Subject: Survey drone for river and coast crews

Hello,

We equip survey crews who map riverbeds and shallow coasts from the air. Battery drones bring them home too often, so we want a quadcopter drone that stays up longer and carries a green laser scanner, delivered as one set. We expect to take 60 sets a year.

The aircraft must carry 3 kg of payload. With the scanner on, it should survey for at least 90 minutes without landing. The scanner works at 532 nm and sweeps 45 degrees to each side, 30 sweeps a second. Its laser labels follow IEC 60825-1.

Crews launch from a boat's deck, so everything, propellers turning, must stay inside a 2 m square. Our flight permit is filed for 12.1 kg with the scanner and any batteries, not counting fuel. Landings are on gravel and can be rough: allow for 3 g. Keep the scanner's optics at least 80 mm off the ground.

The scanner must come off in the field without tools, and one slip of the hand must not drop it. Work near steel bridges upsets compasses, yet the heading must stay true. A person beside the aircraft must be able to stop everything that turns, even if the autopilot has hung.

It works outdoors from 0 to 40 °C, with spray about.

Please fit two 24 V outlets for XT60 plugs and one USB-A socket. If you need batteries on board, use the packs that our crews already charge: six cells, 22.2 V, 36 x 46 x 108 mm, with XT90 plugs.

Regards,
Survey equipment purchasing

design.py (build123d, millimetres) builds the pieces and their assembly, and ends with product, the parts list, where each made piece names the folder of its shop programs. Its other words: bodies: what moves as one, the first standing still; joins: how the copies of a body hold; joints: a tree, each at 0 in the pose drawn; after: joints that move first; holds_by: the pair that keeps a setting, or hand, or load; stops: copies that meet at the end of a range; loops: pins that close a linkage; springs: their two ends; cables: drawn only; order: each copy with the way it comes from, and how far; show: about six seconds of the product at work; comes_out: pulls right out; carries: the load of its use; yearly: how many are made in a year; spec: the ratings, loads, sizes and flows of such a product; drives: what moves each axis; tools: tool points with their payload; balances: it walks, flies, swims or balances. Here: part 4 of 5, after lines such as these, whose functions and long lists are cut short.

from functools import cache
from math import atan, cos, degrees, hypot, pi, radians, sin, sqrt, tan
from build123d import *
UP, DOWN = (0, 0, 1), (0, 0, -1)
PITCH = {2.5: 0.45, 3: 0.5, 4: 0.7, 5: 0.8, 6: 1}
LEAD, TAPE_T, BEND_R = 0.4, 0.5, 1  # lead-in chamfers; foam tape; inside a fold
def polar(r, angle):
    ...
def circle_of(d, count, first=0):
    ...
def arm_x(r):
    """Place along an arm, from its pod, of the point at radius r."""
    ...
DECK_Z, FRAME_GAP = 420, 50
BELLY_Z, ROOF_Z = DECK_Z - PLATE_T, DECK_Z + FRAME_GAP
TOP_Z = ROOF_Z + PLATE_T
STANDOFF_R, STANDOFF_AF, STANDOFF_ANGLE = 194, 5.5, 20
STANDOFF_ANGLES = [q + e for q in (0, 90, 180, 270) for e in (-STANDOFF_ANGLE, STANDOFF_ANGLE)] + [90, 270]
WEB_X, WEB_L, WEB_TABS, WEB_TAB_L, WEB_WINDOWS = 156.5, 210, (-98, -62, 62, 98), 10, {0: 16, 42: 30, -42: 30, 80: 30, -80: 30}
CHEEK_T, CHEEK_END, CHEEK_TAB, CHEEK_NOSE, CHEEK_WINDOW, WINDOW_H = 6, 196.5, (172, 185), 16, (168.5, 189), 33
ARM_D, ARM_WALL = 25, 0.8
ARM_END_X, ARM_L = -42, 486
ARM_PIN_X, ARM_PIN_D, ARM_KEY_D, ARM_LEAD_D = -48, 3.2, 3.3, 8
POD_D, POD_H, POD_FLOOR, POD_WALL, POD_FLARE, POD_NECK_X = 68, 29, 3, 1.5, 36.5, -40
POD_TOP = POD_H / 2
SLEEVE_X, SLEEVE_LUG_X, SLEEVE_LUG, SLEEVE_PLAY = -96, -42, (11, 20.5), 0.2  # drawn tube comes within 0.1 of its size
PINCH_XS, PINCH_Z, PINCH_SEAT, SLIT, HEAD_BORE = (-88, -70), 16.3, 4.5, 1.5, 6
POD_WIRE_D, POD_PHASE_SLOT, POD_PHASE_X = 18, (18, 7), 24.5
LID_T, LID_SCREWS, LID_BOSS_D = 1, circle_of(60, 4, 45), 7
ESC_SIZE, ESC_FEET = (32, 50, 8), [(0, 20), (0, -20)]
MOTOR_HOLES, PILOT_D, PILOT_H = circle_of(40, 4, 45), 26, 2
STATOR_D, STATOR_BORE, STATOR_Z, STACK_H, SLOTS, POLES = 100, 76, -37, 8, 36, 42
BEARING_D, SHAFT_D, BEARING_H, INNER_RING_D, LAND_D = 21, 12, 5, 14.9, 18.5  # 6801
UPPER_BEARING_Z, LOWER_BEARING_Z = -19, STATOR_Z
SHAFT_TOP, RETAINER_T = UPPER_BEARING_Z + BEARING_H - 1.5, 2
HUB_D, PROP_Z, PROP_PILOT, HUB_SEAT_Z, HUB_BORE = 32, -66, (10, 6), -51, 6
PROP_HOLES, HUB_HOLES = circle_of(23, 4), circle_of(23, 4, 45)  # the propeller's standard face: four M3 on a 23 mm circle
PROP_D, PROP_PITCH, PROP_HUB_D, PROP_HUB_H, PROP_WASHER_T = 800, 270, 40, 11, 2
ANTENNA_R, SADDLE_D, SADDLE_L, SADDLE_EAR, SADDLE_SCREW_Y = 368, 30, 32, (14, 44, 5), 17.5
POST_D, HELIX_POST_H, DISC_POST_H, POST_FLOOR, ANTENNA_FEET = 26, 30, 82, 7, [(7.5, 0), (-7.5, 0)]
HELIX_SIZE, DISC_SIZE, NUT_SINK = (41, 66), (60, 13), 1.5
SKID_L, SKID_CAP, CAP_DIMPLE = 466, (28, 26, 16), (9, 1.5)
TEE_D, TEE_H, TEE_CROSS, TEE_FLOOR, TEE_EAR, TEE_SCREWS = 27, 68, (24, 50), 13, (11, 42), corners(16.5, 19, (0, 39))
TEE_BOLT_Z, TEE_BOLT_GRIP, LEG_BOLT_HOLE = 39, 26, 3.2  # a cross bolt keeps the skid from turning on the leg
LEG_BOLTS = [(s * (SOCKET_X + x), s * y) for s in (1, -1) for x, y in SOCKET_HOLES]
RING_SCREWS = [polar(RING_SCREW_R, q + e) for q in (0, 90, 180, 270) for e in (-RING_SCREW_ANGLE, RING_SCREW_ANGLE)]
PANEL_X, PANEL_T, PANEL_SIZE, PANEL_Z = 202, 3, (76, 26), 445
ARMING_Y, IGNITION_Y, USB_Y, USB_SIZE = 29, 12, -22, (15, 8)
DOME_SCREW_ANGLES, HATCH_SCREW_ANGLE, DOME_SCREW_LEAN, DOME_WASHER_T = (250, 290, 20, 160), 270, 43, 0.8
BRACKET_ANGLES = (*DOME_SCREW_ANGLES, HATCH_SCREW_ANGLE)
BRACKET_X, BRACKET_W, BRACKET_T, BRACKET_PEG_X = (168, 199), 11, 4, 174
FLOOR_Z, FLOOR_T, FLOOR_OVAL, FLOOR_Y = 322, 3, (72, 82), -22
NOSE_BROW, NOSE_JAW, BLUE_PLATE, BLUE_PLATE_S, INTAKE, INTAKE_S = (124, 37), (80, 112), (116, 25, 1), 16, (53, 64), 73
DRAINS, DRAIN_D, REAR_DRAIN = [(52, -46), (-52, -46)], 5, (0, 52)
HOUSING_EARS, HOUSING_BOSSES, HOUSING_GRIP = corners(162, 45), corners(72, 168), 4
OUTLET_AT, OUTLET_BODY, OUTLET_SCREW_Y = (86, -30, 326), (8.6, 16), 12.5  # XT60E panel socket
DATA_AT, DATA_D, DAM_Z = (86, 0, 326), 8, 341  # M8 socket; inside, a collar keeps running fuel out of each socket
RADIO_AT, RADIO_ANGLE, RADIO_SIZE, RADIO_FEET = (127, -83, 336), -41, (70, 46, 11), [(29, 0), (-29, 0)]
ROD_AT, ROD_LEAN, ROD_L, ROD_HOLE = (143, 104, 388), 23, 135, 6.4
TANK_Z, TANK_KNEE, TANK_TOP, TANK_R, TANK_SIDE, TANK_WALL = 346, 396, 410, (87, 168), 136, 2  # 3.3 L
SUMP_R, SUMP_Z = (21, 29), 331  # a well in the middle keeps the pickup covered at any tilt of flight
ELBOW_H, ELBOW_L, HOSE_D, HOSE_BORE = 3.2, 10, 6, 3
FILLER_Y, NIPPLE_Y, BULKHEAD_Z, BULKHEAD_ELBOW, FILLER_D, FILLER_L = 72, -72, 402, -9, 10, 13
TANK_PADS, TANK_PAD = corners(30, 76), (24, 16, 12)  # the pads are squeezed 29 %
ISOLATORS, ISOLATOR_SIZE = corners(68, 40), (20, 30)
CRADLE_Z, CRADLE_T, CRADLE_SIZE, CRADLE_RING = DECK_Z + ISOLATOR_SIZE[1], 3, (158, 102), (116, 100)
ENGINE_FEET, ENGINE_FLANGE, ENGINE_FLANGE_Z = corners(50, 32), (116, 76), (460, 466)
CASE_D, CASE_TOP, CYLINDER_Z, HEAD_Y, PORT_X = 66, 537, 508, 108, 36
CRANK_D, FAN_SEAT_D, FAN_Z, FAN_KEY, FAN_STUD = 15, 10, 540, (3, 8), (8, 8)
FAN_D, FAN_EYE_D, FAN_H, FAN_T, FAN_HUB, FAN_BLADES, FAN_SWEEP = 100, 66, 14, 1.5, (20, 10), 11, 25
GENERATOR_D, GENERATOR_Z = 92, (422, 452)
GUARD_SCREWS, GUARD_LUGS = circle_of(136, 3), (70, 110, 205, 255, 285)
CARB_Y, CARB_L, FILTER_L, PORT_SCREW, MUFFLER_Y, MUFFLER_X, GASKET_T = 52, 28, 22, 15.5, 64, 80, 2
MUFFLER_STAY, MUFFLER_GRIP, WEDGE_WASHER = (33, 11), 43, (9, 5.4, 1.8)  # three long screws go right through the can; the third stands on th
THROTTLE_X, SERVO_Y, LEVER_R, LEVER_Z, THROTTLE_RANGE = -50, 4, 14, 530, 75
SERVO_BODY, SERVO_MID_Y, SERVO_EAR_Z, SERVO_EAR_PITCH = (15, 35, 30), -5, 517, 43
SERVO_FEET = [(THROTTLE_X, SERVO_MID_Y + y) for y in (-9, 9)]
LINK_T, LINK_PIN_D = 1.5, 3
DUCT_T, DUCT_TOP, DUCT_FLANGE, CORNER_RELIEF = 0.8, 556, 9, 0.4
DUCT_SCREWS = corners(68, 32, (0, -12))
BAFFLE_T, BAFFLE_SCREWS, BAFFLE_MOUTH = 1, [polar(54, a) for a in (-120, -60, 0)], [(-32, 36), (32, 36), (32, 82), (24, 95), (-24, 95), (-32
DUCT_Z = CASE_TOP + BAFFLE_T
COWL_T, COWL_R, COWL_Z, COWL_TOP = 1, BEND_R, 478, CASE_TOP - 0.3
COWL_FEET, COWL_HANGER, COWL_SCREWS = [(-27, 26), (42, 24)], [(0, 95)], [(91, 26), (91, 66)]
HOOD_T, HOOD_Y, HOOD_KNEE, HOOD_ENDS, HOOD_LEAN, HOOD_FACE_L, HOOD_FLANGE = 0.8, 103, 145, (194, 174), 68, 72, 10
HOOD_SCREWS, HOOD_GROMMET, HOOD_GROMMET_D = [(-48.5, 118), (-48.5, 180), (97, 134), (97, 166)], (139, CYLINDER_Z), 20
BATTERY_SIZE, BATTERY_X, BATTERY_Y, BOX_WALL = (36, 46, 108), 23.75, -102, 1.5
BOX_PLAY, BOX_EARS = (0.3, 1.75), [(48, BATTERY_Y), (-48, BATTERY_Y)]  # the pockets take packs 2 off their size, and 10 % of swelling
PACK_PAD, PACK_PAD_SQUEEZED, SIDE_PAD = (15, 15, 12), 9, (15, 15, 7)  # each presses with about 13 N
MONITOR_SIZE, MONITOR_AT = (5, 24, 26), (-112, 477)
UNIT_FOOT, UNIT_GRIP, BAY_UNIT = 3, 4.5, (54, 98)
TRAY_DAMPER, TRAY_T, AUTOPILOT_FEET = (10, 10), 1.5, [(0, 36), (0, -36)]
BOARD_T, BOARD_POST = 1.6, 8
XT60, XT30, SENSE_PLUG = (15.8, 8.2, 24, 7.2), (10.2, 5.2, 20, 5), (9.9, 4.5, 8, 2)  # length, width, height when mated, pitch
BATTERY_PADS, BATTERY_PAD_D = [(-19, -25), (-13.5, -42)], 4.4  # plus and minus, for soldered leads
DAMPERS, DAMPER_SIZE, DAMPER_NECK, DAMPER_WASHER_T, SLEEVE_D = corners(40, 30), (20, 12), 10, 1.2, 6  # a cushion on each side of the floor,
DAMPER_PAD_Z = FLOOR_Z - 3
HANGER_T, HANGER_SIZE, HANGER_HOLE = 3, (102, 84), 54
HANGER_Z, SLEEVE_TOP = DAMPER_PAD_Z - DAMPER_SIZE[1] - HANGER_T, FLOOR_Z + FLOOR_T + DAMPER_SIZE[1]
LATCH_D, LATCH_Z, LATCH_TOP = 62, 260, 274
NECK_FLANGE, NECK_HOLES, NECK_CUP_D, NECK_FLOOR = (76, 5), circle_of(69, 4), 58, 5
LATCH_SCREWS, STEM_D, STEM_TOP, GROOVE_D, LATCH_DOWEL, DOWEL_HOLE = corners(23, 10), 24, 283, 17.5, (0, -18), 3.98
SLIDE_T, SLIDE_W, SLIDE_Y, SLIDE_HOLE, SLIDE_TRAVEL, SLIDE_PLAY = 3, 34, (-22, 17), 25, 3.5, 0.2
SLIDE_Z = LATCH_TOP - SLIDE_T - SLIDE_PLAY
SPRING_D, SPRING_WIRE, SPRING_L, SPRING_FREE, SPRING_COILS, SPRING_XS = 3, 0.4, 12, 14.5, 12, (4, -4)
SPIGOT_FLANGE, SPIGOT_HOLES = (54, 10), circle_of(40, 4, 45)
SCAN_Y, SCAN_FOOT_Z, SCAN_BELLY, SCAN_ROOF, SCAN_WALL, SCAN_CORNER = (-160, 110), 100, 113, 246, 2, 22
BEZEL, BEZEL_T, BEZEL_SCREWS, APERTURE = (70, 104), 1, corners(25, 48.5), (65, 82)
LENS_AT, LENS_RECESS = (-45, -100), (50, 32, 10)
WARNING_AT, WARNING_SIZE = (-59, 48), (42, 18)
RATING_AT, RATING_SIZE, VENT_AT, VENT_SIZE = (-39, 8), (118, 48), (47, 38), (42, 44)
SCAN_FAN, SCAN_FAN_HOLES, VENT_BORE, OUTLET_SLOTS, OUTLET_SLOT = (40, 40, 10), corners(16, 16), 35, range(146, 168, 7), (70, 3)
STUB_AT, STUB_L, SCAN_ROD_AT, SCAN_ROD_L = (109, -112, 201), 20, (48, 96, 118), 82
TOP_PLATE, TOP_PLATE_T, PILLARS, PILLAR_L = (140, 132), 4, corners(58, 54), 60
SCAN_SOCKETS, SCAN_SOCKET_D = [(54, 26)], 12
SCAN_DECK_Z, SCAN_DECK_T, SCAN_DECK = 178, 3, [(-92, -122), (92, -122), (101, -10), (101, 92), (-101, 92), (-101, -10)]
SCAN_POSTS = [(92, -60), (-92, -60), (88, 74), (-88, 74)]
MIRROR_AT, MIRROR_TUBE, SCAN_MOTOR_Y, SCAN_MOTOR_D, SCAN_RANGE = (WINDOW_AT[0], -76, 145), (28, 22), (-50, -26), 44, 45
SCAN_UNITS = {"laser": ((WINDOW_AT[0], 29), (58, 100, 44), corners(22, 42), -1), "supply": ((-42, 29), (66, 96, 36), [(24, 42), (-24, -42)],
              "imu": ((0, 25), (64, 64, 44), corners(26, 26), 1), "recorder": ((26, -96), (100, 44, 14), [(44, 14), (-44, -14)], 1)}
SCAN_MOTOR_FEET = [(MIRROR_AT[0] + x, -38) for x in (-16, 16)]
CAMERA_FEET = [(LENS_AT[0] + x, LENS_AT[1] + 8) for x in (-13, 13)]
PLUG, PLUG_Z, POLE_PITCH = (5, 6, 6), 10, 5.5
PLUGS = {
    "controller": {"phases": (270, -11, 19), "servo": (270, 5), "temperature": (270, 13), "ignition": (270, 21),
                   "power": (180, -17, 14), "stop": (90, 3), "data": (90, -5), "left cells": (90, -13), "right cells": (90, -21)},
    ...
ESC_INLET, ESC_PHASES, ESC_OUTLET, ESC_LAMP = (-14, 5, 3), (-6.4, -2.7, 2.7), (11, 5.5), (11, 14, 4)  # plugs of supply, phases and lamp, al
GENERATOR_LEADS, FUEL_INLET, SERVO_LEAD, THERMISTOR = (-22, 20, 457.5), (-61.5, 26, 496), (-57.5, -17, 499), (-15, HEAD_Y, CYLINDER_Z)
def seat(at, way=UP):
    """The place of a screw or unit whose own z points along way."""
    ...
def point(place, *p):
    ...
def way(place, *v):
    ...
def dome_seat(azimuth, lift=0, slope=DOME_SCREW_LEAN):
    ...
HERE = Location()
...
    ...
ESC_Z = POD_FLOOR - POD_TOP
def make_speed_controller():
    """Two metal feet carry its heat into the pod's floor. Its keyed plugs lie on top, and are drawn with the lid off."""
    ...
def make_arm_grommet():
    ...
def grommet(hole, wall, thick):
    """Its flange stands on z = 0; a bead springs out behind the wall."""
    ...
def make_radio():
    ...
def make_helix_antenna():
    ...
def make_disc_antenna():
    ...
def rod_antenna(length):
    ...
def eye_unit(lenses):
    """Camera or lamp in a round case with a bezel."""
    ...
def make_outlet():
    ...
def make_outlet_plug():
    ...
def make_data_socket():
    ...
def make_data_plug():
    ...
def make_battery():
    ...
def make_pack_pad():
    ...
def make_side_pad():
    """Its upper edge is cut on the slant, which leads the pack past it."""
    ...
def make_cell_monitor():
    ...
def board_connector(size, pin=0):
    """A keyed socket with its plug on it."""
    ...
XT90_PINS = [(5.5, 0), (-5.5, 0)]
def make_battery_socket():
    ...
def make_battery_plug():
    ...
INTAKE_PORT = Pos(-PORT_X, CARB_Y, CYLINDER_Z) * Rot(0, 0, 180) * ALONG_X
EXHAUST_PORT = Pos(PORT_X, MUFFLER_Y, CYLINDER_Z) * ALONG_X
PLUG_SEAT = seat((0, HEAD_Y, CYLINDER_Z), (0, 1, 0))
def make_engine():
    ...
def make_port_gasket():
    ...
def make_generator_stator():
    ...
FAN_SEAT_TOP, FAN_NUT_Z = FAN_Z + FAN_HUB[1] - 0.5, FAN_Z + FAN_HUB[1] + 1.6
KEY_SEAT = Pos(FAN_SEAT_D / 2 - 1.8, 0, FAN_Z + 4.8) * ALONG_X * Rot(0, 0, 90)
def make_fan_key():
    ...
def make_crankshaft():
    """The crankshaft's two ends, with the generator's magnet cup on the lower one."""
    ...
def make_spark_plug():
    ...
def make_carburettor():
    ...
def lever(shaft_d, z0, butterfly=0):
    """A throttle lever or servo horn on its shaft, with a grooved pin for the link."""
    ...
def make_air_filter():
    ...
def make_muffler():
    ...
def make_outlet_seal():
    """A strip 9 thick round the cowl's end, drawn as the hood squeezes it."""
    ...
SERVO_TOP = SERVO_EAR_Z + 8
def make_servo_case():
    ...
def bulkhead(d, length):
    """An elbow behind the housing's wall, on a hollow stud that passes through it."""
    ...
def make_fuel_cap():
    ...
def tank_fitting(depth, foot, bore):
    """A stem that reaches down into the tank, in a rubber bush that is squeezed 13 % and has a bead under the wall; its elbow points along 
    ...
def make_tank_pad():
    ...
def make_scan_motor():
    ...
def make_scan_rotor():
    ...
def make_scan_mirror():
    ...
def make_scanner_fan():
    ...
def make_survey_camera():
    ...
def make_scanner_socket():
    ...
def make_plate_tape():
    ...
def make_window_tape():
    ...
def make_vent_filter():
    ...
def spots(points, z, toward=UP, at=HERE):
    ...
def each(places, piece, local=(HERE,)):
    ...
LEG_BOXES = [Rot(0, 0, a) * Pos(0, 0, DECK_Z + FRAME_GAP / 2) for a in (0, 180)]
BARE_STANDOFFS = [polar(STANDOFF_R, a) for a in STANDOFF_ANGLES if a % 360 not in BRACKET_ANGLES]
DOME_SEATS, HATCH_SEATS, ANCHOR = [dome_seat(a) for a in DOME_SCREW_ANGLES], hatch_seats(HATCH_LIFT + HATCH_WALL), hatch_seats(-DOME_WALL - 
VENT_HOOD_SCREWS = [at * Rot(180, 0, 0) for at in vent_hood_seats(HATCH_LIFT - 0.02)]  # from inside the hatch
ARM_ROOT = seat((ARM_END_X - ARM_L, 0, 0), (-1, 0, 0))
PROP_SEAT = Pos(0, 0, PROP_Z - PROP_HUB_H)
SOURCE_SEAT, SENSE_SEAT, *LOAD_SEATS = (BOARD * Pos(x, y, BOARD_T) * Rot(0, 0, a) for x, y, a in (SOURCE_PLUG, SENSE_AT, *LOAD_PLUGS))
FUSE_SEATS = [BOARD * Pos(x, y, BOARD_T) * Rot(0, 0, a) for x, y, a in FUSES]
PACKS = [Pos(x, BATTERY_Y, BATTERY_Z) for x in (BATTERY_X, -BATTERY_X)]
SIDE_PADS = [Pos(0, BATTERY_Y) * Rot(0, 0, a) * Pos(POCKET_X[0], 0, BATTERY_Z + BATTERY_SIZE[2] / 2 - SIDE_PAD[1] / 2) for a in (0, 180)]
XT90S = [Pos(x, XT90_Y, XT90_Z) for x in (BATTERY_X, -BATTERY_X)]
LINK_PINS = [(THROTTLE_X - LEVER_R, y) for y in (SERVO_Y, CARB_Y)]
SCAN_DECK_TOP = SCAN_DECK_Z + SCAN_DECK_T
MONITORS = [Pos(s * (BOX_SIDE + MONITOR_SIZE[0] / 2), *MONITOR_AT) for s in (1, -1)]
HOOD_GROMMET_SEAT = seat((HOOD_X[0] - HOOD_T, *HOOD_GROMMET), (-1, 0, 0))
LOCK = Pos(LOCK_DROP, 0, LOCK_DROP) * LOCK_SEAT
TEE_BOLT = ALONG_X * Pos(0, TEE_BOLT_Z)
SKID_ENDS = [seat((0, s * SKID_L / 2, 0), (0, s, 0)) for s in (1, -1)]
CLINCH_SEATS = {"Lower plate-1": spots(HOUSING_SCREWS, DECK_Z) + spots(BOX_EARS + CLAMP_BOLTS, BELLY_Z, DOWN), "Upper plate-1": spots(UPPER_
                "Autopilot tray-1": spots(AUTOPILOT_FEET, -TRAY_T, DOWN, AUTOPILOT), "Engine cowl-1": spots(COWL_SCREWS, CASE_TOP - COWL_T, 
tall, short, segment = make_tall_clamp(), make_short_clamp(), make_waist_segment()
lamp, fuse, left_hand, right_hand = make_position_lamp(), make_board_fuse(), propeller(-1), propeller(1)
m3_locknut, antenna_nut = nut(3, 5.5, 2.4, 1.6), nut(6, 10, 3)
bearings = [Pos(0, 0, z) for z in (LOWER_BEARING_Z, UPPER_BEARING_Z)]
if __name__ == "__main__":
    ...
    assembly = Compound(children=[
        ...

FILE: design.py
        *each(spots([polar(STANDOFF_R, a) for a in STANDOFF_ANGLES], BELLY_Z, DOWN) + spots(BARE_STANDOFFS, TOP_Z), screw("button", 3, 8)),  # Standoff screw
        *each([at for seats in CLINCH_SEATS.values() for at in seats], make_clinch_nut()),  # Clinch nut
        *each([Rot(0, 0, a) for a in (0, 180, 270)], segment),  # Waist segment
        Rot(0, 0, 90) * make_switch_segment(),  # Switch segment-1
        *each(spots(RING_SCREWS, BELLY_Z, DOWN), screw("pan", 2.9, 9.5)),  # Waist screw
        PANEL * Pos(0, ARMING_Y) * make_arming_button(),  # Arming and stop button-1
        PANEL * Pos(0, IGNITION_Y) * make_ignition_switch(),  # Ignition switch-1
        *each(spots([(0, ARMING_Y), (0, IGNITION_Y)], 0, at=PANEL), antenna_nut),  # Panel nut
        PANEL * Pos(0, USB_Y) * make_usb_outlet(),  # USB outlet-1
        # arms and pods
        *each(ARMS[:3], make_antenna_arm_tube()),  # Antenna arm tube
        ARMS[3] * make_plain_arm_tube(),  # Plain arm tube-1
        *each(ARMS, make_arm_grommet(), [ARM_ROOT]),  # Arm grommet
        *each(ARMS[:3], grommet(ARM_LEAD_D, 1.4, 1), [Pos(arm_x(ANTENNA_R), 0, ARM_D / 2)]),  # Lead grommet
        *each(ARMS, make_motor_pod()),  # Motor pod
        *each(ARMS, screw("cap", 3, 12), [at * Pos(0, 0, PINCH_SEAT) for at in POD_PINCHES]),  # Pod pinch screw
        *each(ARMS, screw("button", 3, 10), spots([(ARM_PIN_X, 0)], SLEEVE_LUG[1])),  # Pod locating screw
        *each(ARMS, make_pod_lid(), [Pos(0, 0, POD_TOP)]),  # Pod lid
        *each(ARMS, screw("button", 2.5, 6), spots(LID_SCREWS, POD_TOP + LID_T)),  # Lid screw
        *each(ARMS, make_speed_controller()),  # Speed controller
        *each(ARMS, screw("button", 2.5, 6), spots(ESC_FEET, ESC_Z + UNIT_FOOT)),  # Controller screw
        *each(ARMS[:2], lamp, [Pos(POD_D / 2, 0) * ALONG_X]),  # Red position lamp
        *each(ARMS[2:], lamp, [Pos(POD_D / 2, 0) * ALONG_X]),  # Green position lamp
        # motors and propellers
        *each(ARMS, make_motor_base()),  # Motor base
        *each(ARMS, screw("button", 4, 10), spots(MOTOR_HOLES, POD_FLOOR - POD_TOP)),  # Motor screw with thread lock
        *each(ARMS, make_stator()),  # Motor stator
        *each(ARMS, tube(BEARING_D, (BEARING_D - INNER_RING_D - 0.1) / 2, BEARING_H), bearings),  # Bearing outer ring
        *each(ARMS, tube(INNER_RING_D, (INNER_RING_D - SHAFT_D) / 2, BEARING_H), bearings),  # Bearing inner ring
        *each(ARMS, make_bearing_spacer(), [Pos(0, 0, LOWER_BEARING_Z + BEARING_H)]),  # Bearing spacer
        *each(ARMS, make_wave_washer(), [Pos(0, 0, WAVE_Z)]),  # Wave washer
        *each(ROTORS, make_magnet_ring()),  # Motor rotor
        *each(ROTORS, make_motor_bell()),  # Motor bell
        *each(ROTORS, make_motor_shaft()),  # Motor shaft
        *each(ROTORS, make_shaft_retainer(), [Pos(0, 0, RETAINER_Z)]),  # Shaft retainer
        *each(ROTORS, screw("button", 4, 10), [Pos(0, 0, RETAINER_Z + RETAINER_T)]),  # Retainer screw with thread lock
        *each(ROTORS, make_propeller_hub()),  # Propeller hub
        *each(ROTORS, screw("cap", 3, 12), spots(HUB_HOLES, HUB_SEAT_Z, DOWN)),  # Hub screw with thread lock
        *each(ROTORS[0::2], right_hand, [PROP_SEAT]),  # Propeller CCW
        *each(ROTORS[1::2], left_hand, [PROP_SEAT]),  # Propeller CW
        *each(ROTORS, make_propeller_washer(), [PROP_SEAT * Pos(0, 0, -PROP_WASHER_T)]),  # Propeller washer
        *each(ROTORS, screw("cap", 3, 20), spots(PROP_HOLES, -PROP_WASHER_T, DOWN, PROP_SEAT)),  # Propeller screw with thread lock
        # antennas on the arms
        *each(MASTS[:2], make_helix_saddle()),  # Helix saddle
        MASTS[2] * make_disc_saddle(),  # Disc saddle-1
        *each(MASTS, make_saddle_cap(), [ALONG_ARM]),  # Saddle cap
        *each(MASTS, screw("cap", 3, 14), spots(SADDLE_SCREWS, -SADDLE_EAR_Z, DOWN, ALONG_ARM)),  # Saddle screw
        *each(MASTS, m3_locknut, [ALONG_ARM * Pos(*p, SADDLE_EAR_Z - NUT_SINK) for p in SADDLE_SCREWS]),  # Saddle nut
        *each(MASTS[:2], make_helix_antenna(), [Pos(0, 0, HELIX_POST_H)]),  # Helix antenna
        MASTS[2] * Pos(0, 0, DISC_POST_H) * make_disc_antenna(),  # Disc antenna-1
        *[m * p * screw("cap", 3, 12) for m, h in zip(MASTS, (HELIX_POST_H, HELIX_POST_H, DISC_POST_H)) for p in spots(ANTENNA_FEET, h - POST_FLOOR, DOWN)],  # Antenna screw
        # landing gear
        *each(SOCKETS, make_leg_socket()),  # Leg socket
        *each(LEG_BOXES, make_leg_web(), [Pos(WEB_X, 0) * ALONG_X]),  # Leg web
        *each(LEG_BOXES, make_leg_cheek(), [Pos(0, y + CHEEK_T / 2) * ALONG_Y for y in (CHEEK_Y, -CHEEK_Y)]),  # Leg cheek
        *each(spots(LEG_BOLTS, TOP_Z), screw("cap", 3, 60)),  # Leg bolt
        *each(SOCKETS, screw("cap", 3, 12), [at * Pos(0, 0, PINCH_SEAT) for at in SOCKET_PINCHES]),  # Leg pinch screw
        *each(TEES, make_leg(), [Pos(0, 0, TEE_FLOOR)]),  # Leg
        *each(TEES, make_t_fitting()),  # T fitting
        *each(TEES, screw("cap", 3, 14), spots(TEE_SCREWS, TEE_EAR[0] / 2, at=ALONG_X)),  # T screw
        *each(TEES, m3_locknut, [ALONG_X * Pos(*p, NUT_SINK - TEE_EAR[0] / 2) * Rot(180, 0, 90) for p in TEE_SCREWS]),  # T nut
        *each(TEES, screw("button", 3, 30), [TEE_BOLT * Pos(0, 0, TEE_BOLT_GRIP / 2)]),  # T cross bolt
        *each(TEES, m3_locknut, [TEE_BOLT * seat((0, 0, -TEE_BOLT_GRIP / 2), DOWN)]),  # Cross bolt nut
        *each(TEES, make_skid(), [Pos(0, SKID_L / 2) * ALONG_Y]),  # Skid
        *each(TEES, make_skid_cap(), SKID_ENDS),  # Skid cap
        # dome
        make_dome(),  # Dome-1
        make_hatch(),  # Hatch-1
        make_vent_hood(),  # Vent hood-1
        *each(VENT_HOOD_SCREWS, screw("pan", 2.9, 9.5)),  # Vent hood screw
        *each([Rot(0, 0, a) for a in BRACKET_ANGLES], make_dome_bracket()),  # Dome bracket
        *each([dome_seat(a, BRACKET_PAD) for a in BRACKET_ANGLES], tube(4, 0.5, -5)),  # Dome insert
        ANCHOR * make_anchor_nut(),  # Anchor nut-1
        *each(spots([polar(STANDOFF_R, a) for a in BRACKET_ANGLES], TOP_Z + BRACKET_T), screw("cap", 3, 12)),  # Bracket screw
        *each(DOME_SEATS + HATCH_SEATS, tube(7, 2, DOME_WASHER_T)),  # Dome washer
        *each(DOME_SEATS, screw("button", 3, 8), [Pos(0, 0, DOME_WASHER_T)]),  # Dome screw
        *each(HATCH_SEATS, screw("button", 3, 8), [Pos(0, 0, DOME_WASHER_T)]),  # Hatch screw
        # electronics
        BOARD * make_distribution_board(),  # Distribution board-1
        SOURCE_SEAT * board_connector(XT60, 4.3),  # Source connector-1
        *each(LOAD_SEATS, board_connector(XT30, 2.5)),  # Load connector
        SENSE_SEAT * board_connector(SENSE_PLUG),  # Sense connector-1
        *each(FUSE_SEATS[:4], fuse),  # Motor fuse
        FUSE_SEATS[4] * fuse,  # Converter fuse-1
        FUSE_SEATS[5] * fuse,  # Autopilot fuse-1
        FUSE_SEATS[6] * fuse,  # Generator fuse-1
        *each(spots(bay_holes(0), DECK_Z), pillar(STANDOFF_AF, BOARD_POST, 3)),  # Board post
        *each(spots(bay_holes(0), BOARD_Z + BOARD_T) + spots(bay_holes(0), BELLY_Z, DOWN), screw("button", 3, 5)),  # Board screw with thread lock
        UNITS["controller"][0] * unit("controller"),  # Generator controller-1
        UNITS["converter"][0] * unit("converter"),  # Converter-1
        UNITS["main switch"][0] * unit("main switch"),  # Main switch-1
        UNITS["pilot supply"][0] * unit("pilot supply"),  # Autopilot supply-1
        UNITS["computer"][0] * unit("computer"),  # Computer-1
        UNITS["receiver"][0] * unit("receiver"),  # Satellite receiver-1
        UNITS["modem"][0] * unit("modem"),  # LTE modem-1
        UNITS["ignition"][0] * unit("ignition"),  # Ignition unit-1
        *each(spots(LOWER_UNIT_HOLES, BELLY_Z, DOWN), screw("button", 3, 6)),  # Unit screw with thread lock
        *each(spots(TOP_UNIT_HOLES, TOP_Z + UNIT_GRIP), screw("button", 3, 8)),  # Top unit screw with thread lock
        *each(spots(AUTOPILOT_FEET, UNIT_GRIP, at=AUTOPILOT), screw("button", 3, 8)),  # Autopilot screw with nylon patch
        *each(spots(bay_holes(180), TOP_Z), bobbin(TRAY_DAMPER, 3, 4)),  # Tray damper
        bay(180, TRAY_Z) * make_autopilot_tray(),  # Autopilot tray-1
        *each(spots(bay_holes(180), ROOF_Z, DOWN) + spots(bay_holes(180), TRAY_Z + TRAY_T), screw("button", 3, 5)),  # Tray screw
        AUTOPILOT * unit("autopilot"),  # Autopilot-1
        make_battery_box(),  # Battery box-1
        *each(spots(BOX_EARS, DECK_Z + BOX_EAR_T), screw("cap", 3, 8)),  # Box screw
        *each(PACKS, make_pack_pad(), [Pos(0, 0, -PACK_PAD_SQUEEZED)]),  # Battery pad
        *each(SIDE_PADS, make_side_pad()),  # Side pad
        *each(PACKS, make_battery()),  # Battery
        *each(MONITORS, make_cell_monitor()),  # Cell monitor
        *each(XT90S, make_battery_socket()),  # Battery socket
        *each(XT90S, make_battery_plug()),  # Battery plug
        # engine generator
        *each(spots(ISOLATORS, DECK_Z), bobbin(ISOLATOR_SIZE, 6, 7.5)),  # Engine isolator
        *each(spots(ISOLATORS, CRADLE_Z + CRADLE_T), screw("button", 6, 10)),  # Cradle screw with thread lock
        *each(spots(ISOLATORS, BELLY_Z, DOWN), screw("button", 6, 8)),  # Isolator screw with thread lock
        Pos(0, 0, CRADLE_Z) * make_engine_cradle(),  # Engine cradle-1
        make_engine(),  # Engine-1
        make_generator_stator(),  # Generator stator-1
        make_crankshaft(),  # Generator rotor-1
        make_generator_guard(),  # Generator guard-1
        *each(spots(GUARD_SCREWS, BELLY_Z, DOWN), screw("pan", 2.9, 9.5)),  # Guard screw
        *each(spots(ENGINE_FEET, CRADLE_Z, DOWN), screw("cap", 5, 12)),  # Engine screw with thread lock
        PLUG_SEAT * make_spark_plug(),  # Spark plug-1
        INTAKE_PORT * make_port_gasket(),  # Intake insulator-1
        EXHAUST_PORT * make_port_gasket(),  # Exhaust gasket-1
        make_carburettor(),  # Carburettor-1
        Pos(THROTTLE_X, CARB_Y) * lever(5, CYLINDER_Z - 11.9, 12.8),  # Throttle lever-1
        make_air_filter(),  # Air filter-1
        *each(spots(PORT_SCREWS, CARB_L + 4, at=INTAKE_PORT), screw("cap", 5, 40)),  # Carburettor screw
        make_muffler(),  # Muffler-1
        *each(spots(MUFFLER_SCREWS, MUFFLER_GRIP, at=EXHAUST_PORT), tube(WEDGE_WASHER[0], (WEDGE_WASHER[0] - WEDGE_WASHER[1]) / 2, WEDGE_WASHER[2])),  # Wedge lock washer
        *each(spots(MUFFLER_SCREWS, MUFFLER_GRIP + WEDGE_WASHER[2], at=EXHAUST_PORT), screw("cap", 5, 55)),  # Muffler screw
        make_servo_bracket(),  # Servo bracket-1
        *each(spots(SERVO_FEET, ENGINE_FLANGE_Z[1] + SERVO_BASE_T), screw("cap", 3, 10)),  # Engine fitting screw
        make_servo_case(),  # Throttle servo-1
        Pos(THROTTLE_X, SERVO_Y) * lever(5, SERVO_TOP - 7.9),  # Servo horn-1
        *each(spots(SERVO_EARS, SERVO_EAR_Z + 2), screw("pan", 2.2, 6.5)),  # Servo screw
        Pos(THROTTLE_X - LEVER_R, (SERVO_Y + CARB_Y) / 2, LEVER_Z + 0.1) * Rot(0, 0, 90) * make_throttle_link(),  # Throttle link-1
        *each([Pos(*p, LEVER_Z + LINK_T + 0.22) * Rot(0, 0, 180) for p in LINK_PINS], make_e_clip()),  # Link clip
        Pos(0, 0, CASE_TOP) * make_fan_baffle(),  # Fan baffle-1
        Pos(0, 0, FAN_Z) * make_cooling_fan(),  # Cooling fan-1

        KEY_SEAT * make_fan_key(),  # Fan key-1
        Pos(0, 0, FAN_Z + FAN_HUB[1]) * tube(16, 3.8, 1.6),  # Fan washer-1
        Pos(0, 0, FAN_NUT_Z) * nut(FAN_STUD[0], 13, 4),  # Fan nut with thread lock-1
        make_cooling_duct(),  # Cooling duct-1
        make_engine_cowl(),  # Engine cowl-1
        make_outlet_seal(),  # Outlet seal-1
        make_outlet_hood(),  # Outlet hood-1
        HOOD_GROMMET_SEAT * grommet(HOOD_GROMMET_D, HOOD_T, 2),  # Hood grommet-1
        *each(spots(HOOD_SCREWS, TOP_Z + HOOD_T), screw("button", 3, 5)),  # Hood screw
        *each(spots(COWL_FEET, COWL_Z + COWL_T) + spots(COWL_HANGER, COWL_Z, DOWN), screw("button", 3, 6)),  # Cowl screw with thread lock
        *each(spots(COWL_SCREWS + BAFFLE_SCREWS, DUCT_Z) + spots(DUCT_SCREWS, DUCT_Z + DUCT_T), screw("button", 3, 5)),  # Baffle screw with thread lock
        # lower housing and tank
        make_lower_housing(),  # Lower housing-1
        *each(spots(HOUSING_SCREWS, BELLY_Z - HOUSING_GRIP, DOWN), screw("cap", 3, 8)),  # Housing screw
        NOSE * Pos(0, -BLUE_PLATE_S) * make_plate_tape(),  # Plate tape-1
        NOSE * Pos(0, -BLUE_PLATE_S, TAPE_T) * make_blue_plate(),  # Blue plate-1
        EYES[0] * eye_unit([(0, 0)]),  # Pilot camera-1
        EYES[1] * eye_unit(circle_of(16, 3)),  # Front lamp-1
        *each(OUTLETS, make_outlet()),  # Power outlet
        *each(OUTLETS, screw("pan", 2.2, 9.5), spots([(0, OUTLET_SCREW_Y), (0, -OUTLET_SCREW_Y)], -3, DOWN)),  # Outlet screw
        OUTLETS[0] * make_outlet_plug(),  # Outlet plug-1
        Pos(DATA_AT) * make_data_socket(),  # Data socket-1
        Pos(DATA_AT) * Pos(0, 0, ROD_WALL) * nut(DATA_D, 13, 4),  # Data socket nut-1
        Pos(DATA_AT) * make_data_plug(),  # Data plug-1
        *each(spots(DRAINS, FLOOR_Z), make_drain_eyelet()),  # Drain eyelet
        RADIO * make_radio(),  # Radio-1
        *each(spots(RADIO_FEET, 3, UP, RADIO), screw("pan", 2.9, 9.5)),  # Radio screw
        *each(RODS, rod_antenna(ROD_L)),  # Rod antenna
        *each(RODS + [SCAN_ROD, STUB], antenna_nut, [Pos(0, 0, -ROD_WALL - 3)]),  # Antenna nut
        make_fuel_tank(),  # Fuel tank-1
        FILLER * bulkhead(FILLER_D, FILLER_L),  # Fuelling valve-1
        FILLER * nut(FILLER_D, 16, 5),  # Fuelling valve nut-1
        FILLER * make_fuel_cap(),  # Fuel cap-1
        NIPPLE * bulkhead(HOSE_D, 6),  # Vent nipple-1
        NIPPLE * antenna_nut,  # Vent nipple nut-1
        PICKUP * tank_fitting(TANK_TOP - SUMP_Z - 4, 9, HOSE_BORE),  # Fuel pickup-1
        GAUGE * tank_fitting(TANK_TOP - TANK_Z - 3, 7, 0),  # Fuel level sensor-1
        FILL * tank_fitting(5, 0, HOSE_BORE),  # Tank inlet-1
        BREATHER * tank_fitting(5, 0, HOSE_BORE),  # Tank breather-1
        *each(spots(TANK_PADS, BELLY_Z), make_tank_pad()),  # Tank pad
        # payload latch
        *each(spots(DAMPERS, DAMPER_PAD_Z, DOWN) + spots(DAMPERS, FLOOR_Z + FLOOR_T), make_payload_cushion()),  # Payload cushion
        *each(spots(DAMPERS, HANGER_Z + HANGER_T), tube(SLEEVE_D, 0.9, SLEEVE_TOP - HANGER_Z - HANGER_T)),  # Damper sleeve
        *each(spots(DAMPERS, SLEEVE_TOP), tube(DAMPER_SIZE[0], (DAMPER_SIZE[0] - 4.3) / 2, DAMPER_WASHER_T)),  # Damper washer
        *each(spots(DAMPERS, SLEEVE_TOP + DAMPER_WASHER_T), screw("button", 4, 40)),  # Damper bolt
        *each(spots(DAMPERS, HANGER_Z, DOWN), nut(4, 7, 3.2, 1.8)),  # Damper nut
        Pos(0, 0, HANGER_Z) * make_latch_hanger(),  # Latch hanger-1
        make_latch_neck(),  # Latch neck-1
        *each(spots(NECK_HOLES, HANGER_Z + HANGER_T), screw("button", 3, 8)),  # Neck screw
        make_latch_body(),  # Latch body-1
        *each(spots(LATCH_SCREWS, LATCH_TOP + NECK_FLOOR), screw("cap", 3, 12)),  # Latch screw
        Pos(0, 0, SLIDE_Z) * make_latch_slide(),  # Latch slide-1
        *each([seat((x, SLIDE_Y[1], SLIDE_Z + SPRING_D / 2), (0, 1, 0)) for x in SPRING_XS], make_latch_spring()),  # Latch spring
        LOCK * make_lock_screw(),  # Lock screw-1
        # scanner
        make_scanner_spigot(),  # Scanner spigot-1
        Pos(*LATCH_DOWEL, SPIGOT_Z) * dowel(4, 16),  # Spigot dowel-1
        Pos(0, 0, SCAN_ROOF) * make_scanner_top_plate(),  # Scanner top plate-1
        *each(spots(SPIGOT_HOLES, SCAN_ROOF, DOWN), screw("cap", 4, 12)),  # Spigot screw
        *each(spots(SCAN_SOCKETS, SPIGOT_Z), make_scanner_socket()),  # Scanner socket
        *each(spots(PILLARS, SPIGOT_Z), screw("button", 4, 16)),  # Top plate screw
        *each(spots(PILLARS, SCAN_DECK_TOP), pillar(7, PILLAR_L, 4)),  # Scanner pillar
        *each(spots(PILLARS, SCAN_DECK_Z, DOWN), screw("button", 4, 10)),  # Pillar screw
        Pos(0, 0, SCAN_DECK_Z) * make_scanner_deck(),  # Scanner deck-1
        make_scanner_upper_shell(),  # Scanner upper shell-1
        make_scanner_lower_shell(),  # Scanner lower shell-1
        *each(spots(SCAN_POSTS, SCAN_DECK_TOP), screw("pan", 2.9, 9.5)),  # Shell screw
        WINDOW * make_scan_window(),  # Scan window-1
        WINDOW * Pos(0, 0, -BEZEL_T) * make_window_bezel(),  # Window bezel-1
        *each(spots(BEZEL_SCREWS, -BEZEL_T, DOWN, WINDOW), screw("pan", 2.2, 6.5)),  # Bezel screw
        STATUS * Pos(0, 0, -1) * make_window_tape(),  # Window tape-1
        STATUS * Pos(0, 0, TAPE_T - 1) * make_status_window(),  # Status window-1
        Pos(*RATING_AT, SCAN_BELLY - 0.5) * make_rating_plate(),  # Rating plate-1
        Pos(*WARNING_AT, SCAN_BELLY - 0.5) * make_warning_plate(),  # Warning plate-1
        Pos(*VENT_AT, SCAN_BELLY - 0.6) * make_vent_filter(),  # Vent filter-1
        SCAN_ROD * rod_antenna(SCAN_ROD_L),  # Scanner antenna-1
        STUB * rod_antenna(STUB_L),  # Stub antenna-1
        scan_place("laser") * unit("laser"),  # Laser head-1
        FAN_PLACE * make_scanner_fan(),  # Scanner fan-1
        *each(spots(SCAN_FAN_HOLES, SCAN_FAN[2], at=FAN_PLACE), screw("button", 3, 16)),  # Scanner fan screw
        scan_place("supply") * unit("supply"),  # Laser supply-1
        scan_place("imu") * unit("imu"),  # Inertial unit-1
        scan_place("recorder") * unit("recorder"),  # Recorder-1
        make_survey_camera(),  # Survey camera-1
        make_scan_motor(),  # Scan motor stator-1
        MIRROR * make_scan_rotor(),  # Scan motor rotor-1
        MIRROR * make_mirror_barrel(),  # Mirror barrel-1
        MIRROR * BARREL_SCREW * Pos(0, 0, 4) * make_set_screw(),  # Barrel screw with thread lock-1
        MIRROR * MIRROR_FACE * make_scan_mirror(),  # Scan mirror-1
        *each(spots(unit_feet("imu", "recorder"), SCAN_DECK_Z, DOWN) + spots(unit_feet("laser", "supply") + SCAN_MOTOR_FEET + CAMERA_FEET, SCAN_DECK_TOP), screw("button", 3, 8)),  # Deck screw
    ])


# ==== Cables
RED, BLACK, GREY, BLUE, COAX, HOSE = (f"{c} rubber" for c in ("#b82018", "#151515", "#808488", "#2850a0", "#a07850", "#d8c030"))


def cable(d, finish, start, bends, end, bodies=("frame", "frame"), bend=3.6):
    """Straight runs from one terminal round the bends to the other; start and end each lead away from their terminal. bend: radius, in diameters."""
    spots = [Vector(p) for p in (*start, *bends, *end[::-1])]
    through = [(spots[0], spots[1] - spots[0])]
    for a, b, c in zip(spots, spots[1:], spots[2:]):
        u, v = (b - a).normalized(), (c - b).normalized()
        half, r = radians(u.get_angle(v)) / 2, bend * d
        middle = [(b + (v - u).normalized() * r * (1 / cos(half) - 1), u + v)] if half > 0.4 else []
        through += [(b - u * r * tan(half), u), *middle, (b + v * r * tan(half), v)]
    through.append((spots[-1], spots[-1] - spots[-2]))
    return {"d": d, "finish": finish, "through": [[bodies[2 * k >= len(through)], [round(c, 2) for c in p], [round(c, 4) for c in v.normalized()]] for k, (p, v) in enumerate(through)]}


def out(at, run, z=0):
    return [point(at, 0, 0, z), point(at, 0, 0, z + run)]


def back(at, run, z):
    """The lead of a panel part leaves its back, at that depth."""
    return [point(at, 0, 0, -z), point(at, 0, 0, -z - run)]


def plug(name, label, run, aside=0):
    at, size = UNITS[name][:2]
    side, along, *_ = PLUGS[name][label]
    return out(at * plug_seat(size, side, along + aside), run, PLUG[0])


def pole(at, size, sign, run):
    return out(at * Pos(sign * size[3] / 2, 0), run, size[2])


def pack_pole(k, sign, run):
    return back(XT90S[k] * Pos(sign * XT90_PINS[0][0], 0), run, 0)


def from_pad(k, run):
    return out(BOARD * Pos(*BATTERY_PADS[k], BOARD_T), run)


def from_elbow(at, z, run):
    return [point(at, x, 0, z) for x in (ELBOW_L, ELBOW_L + run)]


def from_pod(k, sign, run):
    """Plus (1), signal (0) or minus (-1) of a speed controller, along the arm and out of its root."""
    x, pitch, z = ESC_INLET
    return [point(ARMS[k], u, sign * pitch, z) for u in (x, ARM_END_X - ARM_L - run)]


def from_mast(k, run):
    """Down the antenna's post, and along the arm above the other leads."""
    return [point(MASTS[k], 0, 0, (HELIX_POST_H, HELIX_POST_H, DISC_POST_H)[k]), point(MASTS[k], 0, 0, 7), point(ARMS[k], ARM_END_X - ARM_L - run, 0, 7)]


def from_radio(y, run):
    return out(RADIO_TOP * Pos(0, y), run)


def from_generator(k, run):
    """Phase -1, 0 or 1 leaves under the engine's flange."""
    x, y, z = GENERATOR_LEADS
    return out(seat((x, y / 2 + k * POLE_PITCH, z), (-1, 0, 0)), run)


def from_hall(run):
    x, y, z = GENERATOR_LEADS
    return [(x / 2, y, z), (x / 2, GENERATOR_D / 2 + 4 + run, z)]


def pod_cables(arm):
    """The phases rise through the pod's floor and turn into their plug; the lamp's leads arch over them."""
    stator, (x, z), (u, v, top) = STATOR_Z + STACK_H / 2, ESC_OUTLET, ESC_LAMP
    phases = [cable(3.6, BLACK, [point(arm, x, y, z)], [point(arm, POD_PHASE_X, y, h) for h in (z, stator)], [point(arm, STATOR_BORE / 2, y, stator)]) for y in ESC_PHASES]
    lamp = [[(POD_D / 2 - 6, 0, s * 0.8), (22.5 + s, 0, s * 0.8), (22.5 + s, 0, 12 - s), (u, v + s, 12 - s), (u, v + s, top)] for s in (1, -1)]
    return phases + [cable(1.2, colour, [], [point(arm, *p) for p in path], []) for colour, path in zip((RED, BLACK), lamp)]


def pack_cables(k):
    """A pack's two leads to its plug, and its flat balance lead to its monitor."""
    loops = [(5, colour, point(PACKS[k], x, -2, BATTERY_SIZE[2]), point(XT90S[k], x, 0, 36)) for colour, (x, _) in zip((RED, BLACK), XT90_PINS)]
    loops.append((1.5, GREY, point(PACKS[k], (10, -10)[k], -17, BATTERY_SIZE[2]), point(MONITORS[k], 0, -7, MONITOR_SIZE[2])))
    return [cable(d, colour, [a], [(*p[:2], BATTERY_TOP + 3.8 * d) for p in (a, b)], [b], bend=3.3) for d, colour, a, b in loops]


def from_monitor(k, run):
    return out(MONITORS[k] * seat((0, MONITOR_SIZE[1] / 2, MONITOR_SIZE[2] / 2), (0, 1, 0)), run)


INSIDE_SCANNER = ("scanner", "scanner")
# Rails
#   44.4 V (48 from the generator, 50.4 full), 36 A hovering with a full tank, 100 A for seconds: two 6S packs in series (75C, 135 A; XT90 and 10 AWG silicone leads, 140 A) pass the main switch (120 A)
#     and are soldered to the distribution board; their own 80 A fuse, which belongs at the packs, is still to be placed; the generator controller (43 A; 12 AWG, XT60, fused at 50 A) joins them; a monitor on each pack watches its cells and warmth, and stops the charge
#   24 V 8 A and 5 V 5 A from the converter (its input is fused at 8 A), each output with a current limit of its own: computer, radio, front lamp, both outlets (the right one feeds the scanner, 2.4 A) and USB outlet
#   5 V 3 A from the autopilot's own supply (fused at 2 A), with the converter as its backup; the autopilot passes it on to the receivers and the level sensor, the computer to modem and camera
#   6 V 2 A from the generator controller: ignition unit and throttle servo
# Motors
#   each rotor: its speed controller (60 A; 8 A hovering, 24 A at peak) in the pod, fed through a 30 A fuse, an XT30 and two 14 AWG leads, with a signal pair; three phase leads; sensorless, no brake; it also feeds the position lamp
#   motor-generator and starter: three 14 AWG phase leads (35 A) to the generator controller, which also drives the throttle servo and reads the cylinder's thermistor; the fan sits on the crankshaft
#   scan motor and its encoder: one cable to the driver in the recorder; the scanner's fan: to the laser supply
# Sensors
#   Hall sensor to the ignition unit; cell monitors to the generator controller; bus volts and amperes, fuel level, compass and satellite receiver to the autopilot; pilot camera to the computer
#   the satellite receiver's second port (position and time pulse) through the data socket and the scanner's loop to the inertial unit; laser supply, inertial unit and survey camera to the recorder
# Stop
#   the arming and stop button, or the radio's own stop line, opens the main switch without the autopilot; its run line then makes the generator controller drop the ignition and its output: rotors, engine and laser are dead
#   the generator controller also drops the ignition at overspeed or on the pilot's command, and the carburettor's spring shuts the throttle; the ignition switch breaks the ignition by hand, and leaves the batteries on
# Signal and low-voltage cables have two cores or more, and carry their own return. All runs inside the covers
# The runs are tied to the guard's lugs, the webs and the standoffs, and sleeved where they cross a plate; the hoses have a spring clip on each barb; none of these is drawn
CABLES = [
    *[c for arm in ARMS for c in pod_cables(arm)], *pack_cables(0), *pack_cables(1),
    cable(5, BLACK, pack_pole(0, -1, 17), [], pack_pole(1, 1, 17), bend=3.3),  # series link
    cable(6, HOSE, from_elbow(PICKUP, ELBOW_H, 68), [], out(seat(FUEL_INLET, (0, -1, 0)), 34)),  # fuel hose
    cable(6, HOSE, from_elbow(FILL, ELBOW_H, 42), [], from_elbow(FILLER, BULKHEAD_ELBOW, 4)),  # filling hose
    cable(6, HOSE, from_elbow(BREATHER, ELBOW_H, 42), [], from_elbow(NIPPLE, BULKHEAD_ELBOW, 4)),  # vent hose
    cable(5, BLACK, plug("ignition", "spark", 8), [], out(PLUG_SEAT * seat((0, 0, 34), way(PLUG_SEAT.inverse(), -1, 0, 0)), 30, 8)),  # spark plug lead
    cable(3.6, BLUE, from_generator(-1, 12), [(-103, 58, 456)], plug("controller", "phases", 27, POLE_PITCH)),  # generator phase U
    cable(3.6, BLUE, from_generator(0, 19), [(-42, 39, 456), (-92, 63, 459)], plug("controller", "phases", 17)),  # generator phase V
    cable(3.6, BLUE, from_generator(1, 13), [(-36, 38, 455), (-46, 45, 461), (-83, 49, 464), (-120, 61, 465)], plug("controller", "phases", 36, -POLE_PITCH)),  # generator phase W
    cable(5, RED, pack_pole(0, 1, 8), [(49, -73, 458)], plug("main switch", "in", 21), bend=3.3),  # battery plus
    cable(5, RED, plug("main switch", "out", 14), [(66, -88, 428)], from_pad(0, 24), bend=3.3),  # switched plus
    cable(5, BLACK, pack_pole(1, -1, 21), [(84, -56, 455)], from_pad(1, 11), bend=3.3),  # battery minus
    cable(4.4, BLACK, plug("controller", "power", 3, -3.6), [(-61, -24, 425), (-16, -61, 431), (1, -68, 431), (37, -72, 431), (81, -53, 449), (100, -19, 478)], pole(SOURCE_SEAT, XT60, -1, 10), bend=3.3),  # generator minus
    cable(4.4, RED, plug("controller", "power", 20, 3.6), [(-24, -66, 444), (16, -59, 433), (124, -67, 471)], pole(SOURCE_SEAT, XT60, 1, 11), bend=3.3),  # generator plus
    cable(3.6, RED, from_pod(1, 1, 13), [(82, -50, 443)], pole(LOAD_SEATS[1], XT30, 1, 32)),  # motor 2 plus
    cable(3.6, BLACK, from_pod(1, -1, 18), [(85, -53, 434)], pole(LOAD_SEATS[1], XT30, -1, 28)),  # motor 2 minus
    cable(3.6, RED, from_pod(2, 1, 19), [], pole(LOAD_SEATS[2], XT30, 1, 25)),  # motor 3 plus
    cable(3.6, BLACK, from_pod(2, -1, 10), [(68, 61, 463)], pole(LOAD_SEATS[2], XT30, -1, 19)),  # motor 3 minus
    cable(3.6, RED, from_pod(0, 1, 8), [(-9, -67, 426), (13, -64, 424), (62, -25, 431), (85, -25, 447)], pole(LOAD_SEATS[0], XT30, 1, 35)),  # motor 1 plus
    cable(3.6, BLACK, from_pod(0, -1, 11), [(-13, -66, 453), (25, -75, 439), (48, -40, 424), (60, -23, 424), (120, -19, 466)], pole(LOAD_SEATS[0], XT30, -1, 12)),  # motor 1 minus
    cable(3.6, RED, from_pod(3, 1, 11), [(46, 85, 444)], pole(LOAD_SEATS[3], XT30, 1, 18)),  # motor 4 plus
    cable(3.6, BLACK, from_pod(3, -1, 6), [(74, 64, 464), (105, 42, 465)], pole(LOAD_SEATS[3], XT30, -1, 15)),  # motor 4 minus
    cable(4, GREY, plug("controller", "servo", 20), [(-96, 57, 477)], out(seat(SERVO_LEAD, (-1, 0, 0)), 11)),  # throttle servo
    cable(2.5, RED, plug("converter", "plus", 23), [(98, 93, 426)], pole(LOAD_SEATS[4], XT30, 1, 18)),  # converter plus
    cable(2.5, BLACK, plug("converter", "minus", 66), [], pole(LOAD_SEATS[4], XT30, -1, 21)),  # converter minus
    cable(3, BLACK, plug("pilot supply", "in", 17), [(-127, -62, 470), (-74, 9, 440), (-23, 57, 437), (70, 68, 459)], pole(LOAD_SEATS[5], XT30, 0, 12)),  # feed of the autopilot's supply
    cable(2.5, BLACK, plug("pilot supply", "out", 4), [], plug("autopilot", "supply", 7)),  # autopilot supply
    cable(2.5, BLACK, plug("converter", "autopilot", 75), [], plug("autopilot", "backup", 5)),  # autopilot backup
    cable(2, GREY, from_pod(0, 0, 5), [(-76, -57, 457)], plug("autopilot", "motor 1", 7)),  # motor 1 signal
    cable(2, GREY, from_pod(1, 0, 4), [(30, -66, 465), (-77, -54, 493)], plug("autopilot", "motor 2", 5)),  # motor 2 signal
    cable(2, GREY, from_pod(2, 0, 2), [(69, 71, 438), (-80, 57, 453)], plug("autopilot", "motor 3", 7)),  # motor 3 signal
    cable(2, GREY, from_pod(3, 0, 7), [(-79, 59, 462), (-86, 28, 480)], plug("autopilot", "motor 4", 7)),  # motor 4 signal
    cable(2.5, COAX, from_mast(0, 8), [], plug("receiver", "left", 39)),  # left antenna
    cable(2.5, COAX, from_mast(1, 15), [], plug("receiver", "right", 15)),  # right antenna
    cable(2.5, GREY, from_mast(2, 4), [(-61, 62, 435), (-85, 48, 446)], plug("autopilot", "compass", 10)),  # compass
    cable(3, BLACK, plug("converter", "right outlet", 25), [(138, 93, 424), (141, -3, 376)], out(OUTLETS[0], 7, 9)),  # right outlet
    cable(3, BLACK, plug("converter", "left outlet", 25), [(-138, 93, 424), (-141, -2, 376)], out(OUTLETS[1], 7, 9)),  # left outlet
    cable(3, GREY, plug("receiver", "payload", 12), [(-92, -145, 395), (-74, -123, 374), (-38, -82, 343), (31, -12, 341), (53, 7, 340), (77, 26, 341), (102, 24, 349)], out(Pos(DATA_AT), 10, 9)),  # position and time for the scanner
    cable(2, BLACK, plug("converter", "radio", 12), [(67, 173, 425), (147, -29, 421)], from_radio(2, 7)),  # radio supply
    cable(2, GREY, plug("computer", "radio", 6), [(140, -87, 399)], from_radio(-2, 3)),  # radio data
    cable(2, RED, plug("main switch", "radio", 16), [(-37, -149, 440), (127, -123, 408)], from_radio(-6, 8)),  # radio stop line
    cable(2, COAX, from_radio(6, 8), [(142, -37, 404)], back(RODS[0], 20, 8)),  # radio antenna
    cable(2.5, COAX, plug("modem", "antenna", 25), [(39, -65, 454), (-38, -56, 433), (-84, 34, 427)], back(RODS[1], 17, 8)),  # modem antenna
    cable(2.5, GREY, plug("computer", "camera", 5), [(44, -131, 474)], back(EYES[0], 38, 18)),  # pilot camera
    cable(1.6, RED, plug("converter", "lamp plus", 15), [(-21, 156, 415)], back(EYES[1] * Pos(3, 0), 28, 18)),  # front lamp plus
    cable(1.6, BLACK, plug("converter", "lamp minus", 6), [(31, 164, 412)], back(EYES[1] * Pos(-3, 0), 36, 18)),  # front lamp minus
    cable(3, BLACK, plug("converter", "computer", 5), [], plug("computer", "supply", 42)),  # computer supply
    cable(2.5, BLACK, plug("converter", "usb", 7), [], back(PANEL * Pos(0, USB_Y), 7, 16)),  # USB outlet
    cable(2.5, BLACK, plug("controller", "ignition", 6), [], plug("ignition", "supply", 7)),  # ignition supply
    cable(2.5, RED, plug("ignition", "switch", 19), [(-120, 77, 465)], back(PANEL * Pos(0, IGNITION_Y), 5, 18)),  # ignition switch
    cable(2, RED, plug("main switch", "button", 6), [(-85, -32, 435), (-89, 50, 452)], back(PANEL * Pos(0, ARMING_Y), 24, 19)),  # stop button
    cable(2, RED, plug("main switch", "controller", 4), [(-67, -131, 423)], plug("controller", "stop", 3)),  # run line
    cable(2, GREY, plug("ignition", "hall", 11), [], from_hall(6)),  # Hall sensor
    cable(2, GREY, plug("controller", "temperature", 4), [(-144, 120, 495)], out(seat(THERMISTOR, (0, 1, 0)), 30)),  # thermistor
    cable(2, GREY, plug("controller", "data", 8), [], plug("autopilot", "controller", 13)),  # generator data
    cable(2.5, GREY, plug("autopilot", "sense", 8), [(-81, -51, 486), (-28, -74, 453), (13, -61, 439), (56, -28, 439)], pole(SENSE_SEAT, SENSE_PLUG, 0, 12)),  # bus sensing
    cable(2.5, GREY, plug("autopilot", "computer", 9), [(-80, -66, 531), (85, -58, 515)], plug("computer", "autopilot", 10)),  # computer data
    cable(2.5, GREY, plug("autopilot", "receiver", 3), [], plug("receiver", "data", 5)),  # position data
    cable(3, GREY, plug("computer", "modem", 3), [], plug("modem", "data", 5)),  # modem data
    cable(2, GREY, plug("autopilot", "fuel", 7), [(-8, -74, 452)], from_elbow(GAUGE, ELBOW_H, 44)),  # fuel level
    cable(2, GREY, from_monitor(0, 24), [(30, -60, 471)], plug("controller", "right cells", 11)),  # right cell monitor
    cable(2, GREY, from_monitor(1, 7), [(-106, -79, 484)], plug("controller", "left cells", 7)),  # left cell monitor
    cable(2, BLACK, plug("supply", "fan", 6), [], out(FAN_PLACE * seat((SCAN_FAN[0] / 2, 0, SCAN_FAN[2] / 2), (1, 0, 0)), 8), INSIDE_SCANNER),  # scanner fan
    cable(2.2, RED, back(Pos(*SCAN_SOCKETS[0], SPIGOT_Z) * Pos(2, 0), 6, 10), [], plug("recorder", "plus", 6), INSIDE_SCANNER),  # scanner plus
    cable(2.2, BLACK, back(Pos(*SCAN_SOCKETS[0], SPIGOT_Z) * Pos(-2, 0), 6, 10), [(65, -53, 191)], plug("recorder", "minus", 3), INSIDE_SCANNER),  # scanner minus
    cable(4, BLACK, plug("supply", "drive", 15), [], plug("laser", "drive", 16), INSIDE_SCANNER),  # laser drive
    cable(4, BLACK, plug("recorder", "laser", 10), [], plug("supply", "recorder", 10), INSIDE_SCANNER),  # laser supply
    cable(4, GREY, plug("recorder", "imu", 3), [], plug("imu", "data", 3), INSIDE_SCANNER),  # inertial unit
    cable(2.5, GREY, back(Pos(*SCAN_SOCKETS[0], SPIGOT_Z) * Pos(0, 3), 8, 10), [], plug("imu", "position", 8), INSIDE_SCANNER),  # position and time
    cable(4, BLACK, plug("recorder", "motor", 9), [(20, -50, 182)], out(seat((MIRROR_AT[0] - SCAN_MOTOR_D / 2, sum(SCAN_MOTOR_Y) / 2, MIRROR_AT[2]), (-1, 0, 0)), 22), INSIDE_SCANNER),  # scan motor
    cable(2.5, GREY, plug("recorder", "camera", 9), [(-44, -50, 183)], out(seat((LENS_AT[0], LENS_AT[1] + 18, SCAN_DECK_Z - 16), (0, 1, 0)), 5), INSIDE_SCANNER),  # survey camera
    cable(2, COAX, plug("recorder", "antenna", 3), [(12, 76, 139)], back(SCAN_ROD, 5, 8), INSIDE_SCANNER),  # scanner antenna
    cable(2, COAX, plug("recorder", "stub", 7), [], back(STUB, 7, 8), INSIDE_SCANNER),  # stub antenna
    # the scanner's lead has two plugs: position and time join the 24 V in the boot of the outlet plug; both are drawn before the latch is opened
    cable(3, BLACK, out(Pos(DATA_AT) * seat((0, 0, -11), (-1, 0, 0)), 12, 6.5), [], out(OUTLETS[0] * seat((0, 0, -11), (-1, 0, 0)), 13.5, 5)),
    cable(4, BLACK, out(OUTLETS[0] * seat((OUTLET_BODY[0] / 2, 0, -11), (1, 0, 0)), 16), [(143, -7, 277)], out(seat((*SCAN_SOCKETS[0], SPIGOT_Z + 8), (1, 0, 0)), 61, 5), ("frame", "scanner"), 6.5),
]


# ==== Product
def run(name, count, first=1):
    return [f"{name}-{n}" for n in range(first, first + count)]


def share(name, k, each=1):
    """The copies that belong to arm, leg or antenna k."""
    return run(name, each, k * each + 1)


def made(folder, material, finish, **more):
    return {"folder": folder, "material": material, "finish": finish, **more}


def bought(name, grams, finish="black plastic", material="aluminium 6061-T6", threads=(), **more):
    return {"bought": name, "grams": grams, "finish": finish, "material": material, **({"threads": list(threads)} if threads else {}), **more}


def standard(name, finish="blackened steel"):
    return {"bought": name, "finish": finish}


def tapped(d, holes, z0, z1, at=HERE, male=False, pitch=None):
    return [{"male": male, "d": d, "pitch": pitch or PITCH[d], "from": point(at, x, y, z0), "to": point(at, x, y, z1)} for x, y in holes]


def both_ends(d, length, depth):
    return tapped(d, AXIS, 0, depth) + tapped(d, AXIS, length, length - depth)


AXIS, LASER_TOP = [(0, 0)], UNIT_FOOT + SCAN_UNITS["laser"][1][2]
AL, AL7075, NYLON = "aluminium 6061-T6", "aluminium 7075-T6", "PA12"
ANODISED, BRIGHT, DYED, WHITE = "#1b1b1d anodised aluminium", "aluminium", "#1a1a1c plastic", "#f1f0ea paint"
MOTOR = "frameless brushless outrunner motor 44 V 900 W, stator 100 x 8, 36 slots, 42 poles, 90 rpm/V, sensorless"
ENGINE_SET = "range extender: 42 cc two-stroke engine with brushless motor-generator 48 V 2.1 kW, Hall sensor and cylinder thermistor"
BEARING, FOLDED = "ball bearing 6801-2Z/C3, 12 x 21 x 5", "aluminium 5052-H32"
CARBURETTOR, SERVO = "diaphragm carburettor 13 mm with throttle return spring", "mini servo 6 V 0.45 N m with potentiometer, 35 x 15 x 30"

SCAN_MOTOR = "hollow-shaft brushless servo motor 24 V 44 x 24 with optical encoder and bearings"
ANTENNA_STUD, SWITCH_BUSH = (tapped(6, AXIS, *span, male=True, pitch=0.75) for span in ((0, -8), (-PANEL_T, 4)))

PIECES = {
    "Lower plate": made("lower_plate", AL7075, ANODISED), "Upper plate": made("upper_plate", AL7075, ANODISED),
    "Tall clamp": made("tall_clamp", AL, ANODISED), "Short clamp": made("short_clamp", AL, ANODISED),
    "Leg web": made("leg_web", AL7075, ANODISED), "Leg cheek": made("leg_cheek", AL7075, ANODISED),
    "Waist segment": made("waist_segment", NYLON, DYED), "Switch segment": made("switch_segment", NYLON, DYED),
    "Antenna arm tube": made("antenna_arm_tube", AL7075, ANODISED), "Plain arm tube": made("plain_arm_tube", AL7075, ANODISED),
    "Motor pod": made("motor_pod", AL, ANODISED), "Pod lid": made("pod_lid", AL, ANODISED),
    "Motor base": made("motor_base", AL, ANODISED), "Motor bell": made("motor_bell", AL, ANODISED),
    "Motor shaft": made("motor_shaft", "stainless steel 303", "stainless steel"), "Bearing spacer": made("bearing_spacer", AL, BRIGHT),
    "Shaft retainer": made("shaft_retainer", AL, BRIGHT), "Propeller hub": made("propeller_hub", AL, BRIGHT), "Propeller washer": made("propeller_washer", AL, BRIGHT),
    "Helix saddle": made("helix_saddle", NYLON, DYED), "Disc saddle": made("disc_saddle", NYLON, DYED), "Saddle cap": made("saddle_cap", NYLON, DYED),
    "Leg socket": made("leg_socket", AL, ANODISED), "Leg": made("leg", AL7075, ANODISED), "Skid": made("skid", AL7075, ANODISED), "T fitting": made("t_fitting", NYLON, DYED),
    # dome and hatch are painted on both faces, which keeps splashes of fuel off the polycarbonate
    "Dome": made("dome", "PC", WHITE), "Hatch": made("hatch", "PC", "#10141f paint"), "Vent hood": made("vent_hood", NYLON, DYED), "Dome bracket": made("dome_bracket", NYLON, DYED),
    "Distribution board": made("distribution_board", "FR4", "green"), "Autopilot tray": made("autopilot_tray", AL, BRIGHT), "Battery box": made("battery_box", NYLON, DYED),
    "Engine cradle": made("engine_cradle", AL, BRIGHT), "Servo bracket": made("servo_bracket", NYLON, DYED), "Throttle link": made("throttle_link", "stainless steel 304", "stainless steel"),
    "Cooling fan": made("cooling_fan", AL, BRIGHT), "Generator guard": made("generator_guard", NYLON, DYED), "Cooling duct": made("cooling_duct", FOLDED, BRIGHT),
    "Engine cowl": made("engine_cowl", FOLDED, BRIGHT), "Fan baffle": made("fan_baffle", FOLDED, BRIGHT), "Outlet hood": made("outlet_hood", FOLDED, ANODISED),
    "Lower housing": made("lower_housing", NYLON, DYED), "Blue plate": made("blue_plate", "acrylic", "#3a62b0 plastic"), "Fuel tank": made("fuel_tank", "HDPE", "#e6e4d8 plastic"),
    "Latch hanger": made("latch_hanger", AL, ANODISED), "Latch neck": made("latch_neck", AL, ANODISED), "Latch body": made("latch_body", AL, ANODISED),
    "Latch slide": made("latch_slide", "stainless steel 304", "stainless steel"), "Latch spring": made("latch_spring", "stainless steel 304", "stainless steel"),
    "Scanner spigot": made("scanner_spigot", AL, ANODISED), "Scanner top plate": made("scanner_top_plate", AL, ANODISED), "Scanner deck": made("scanner_deck", AL, BRIGHT),
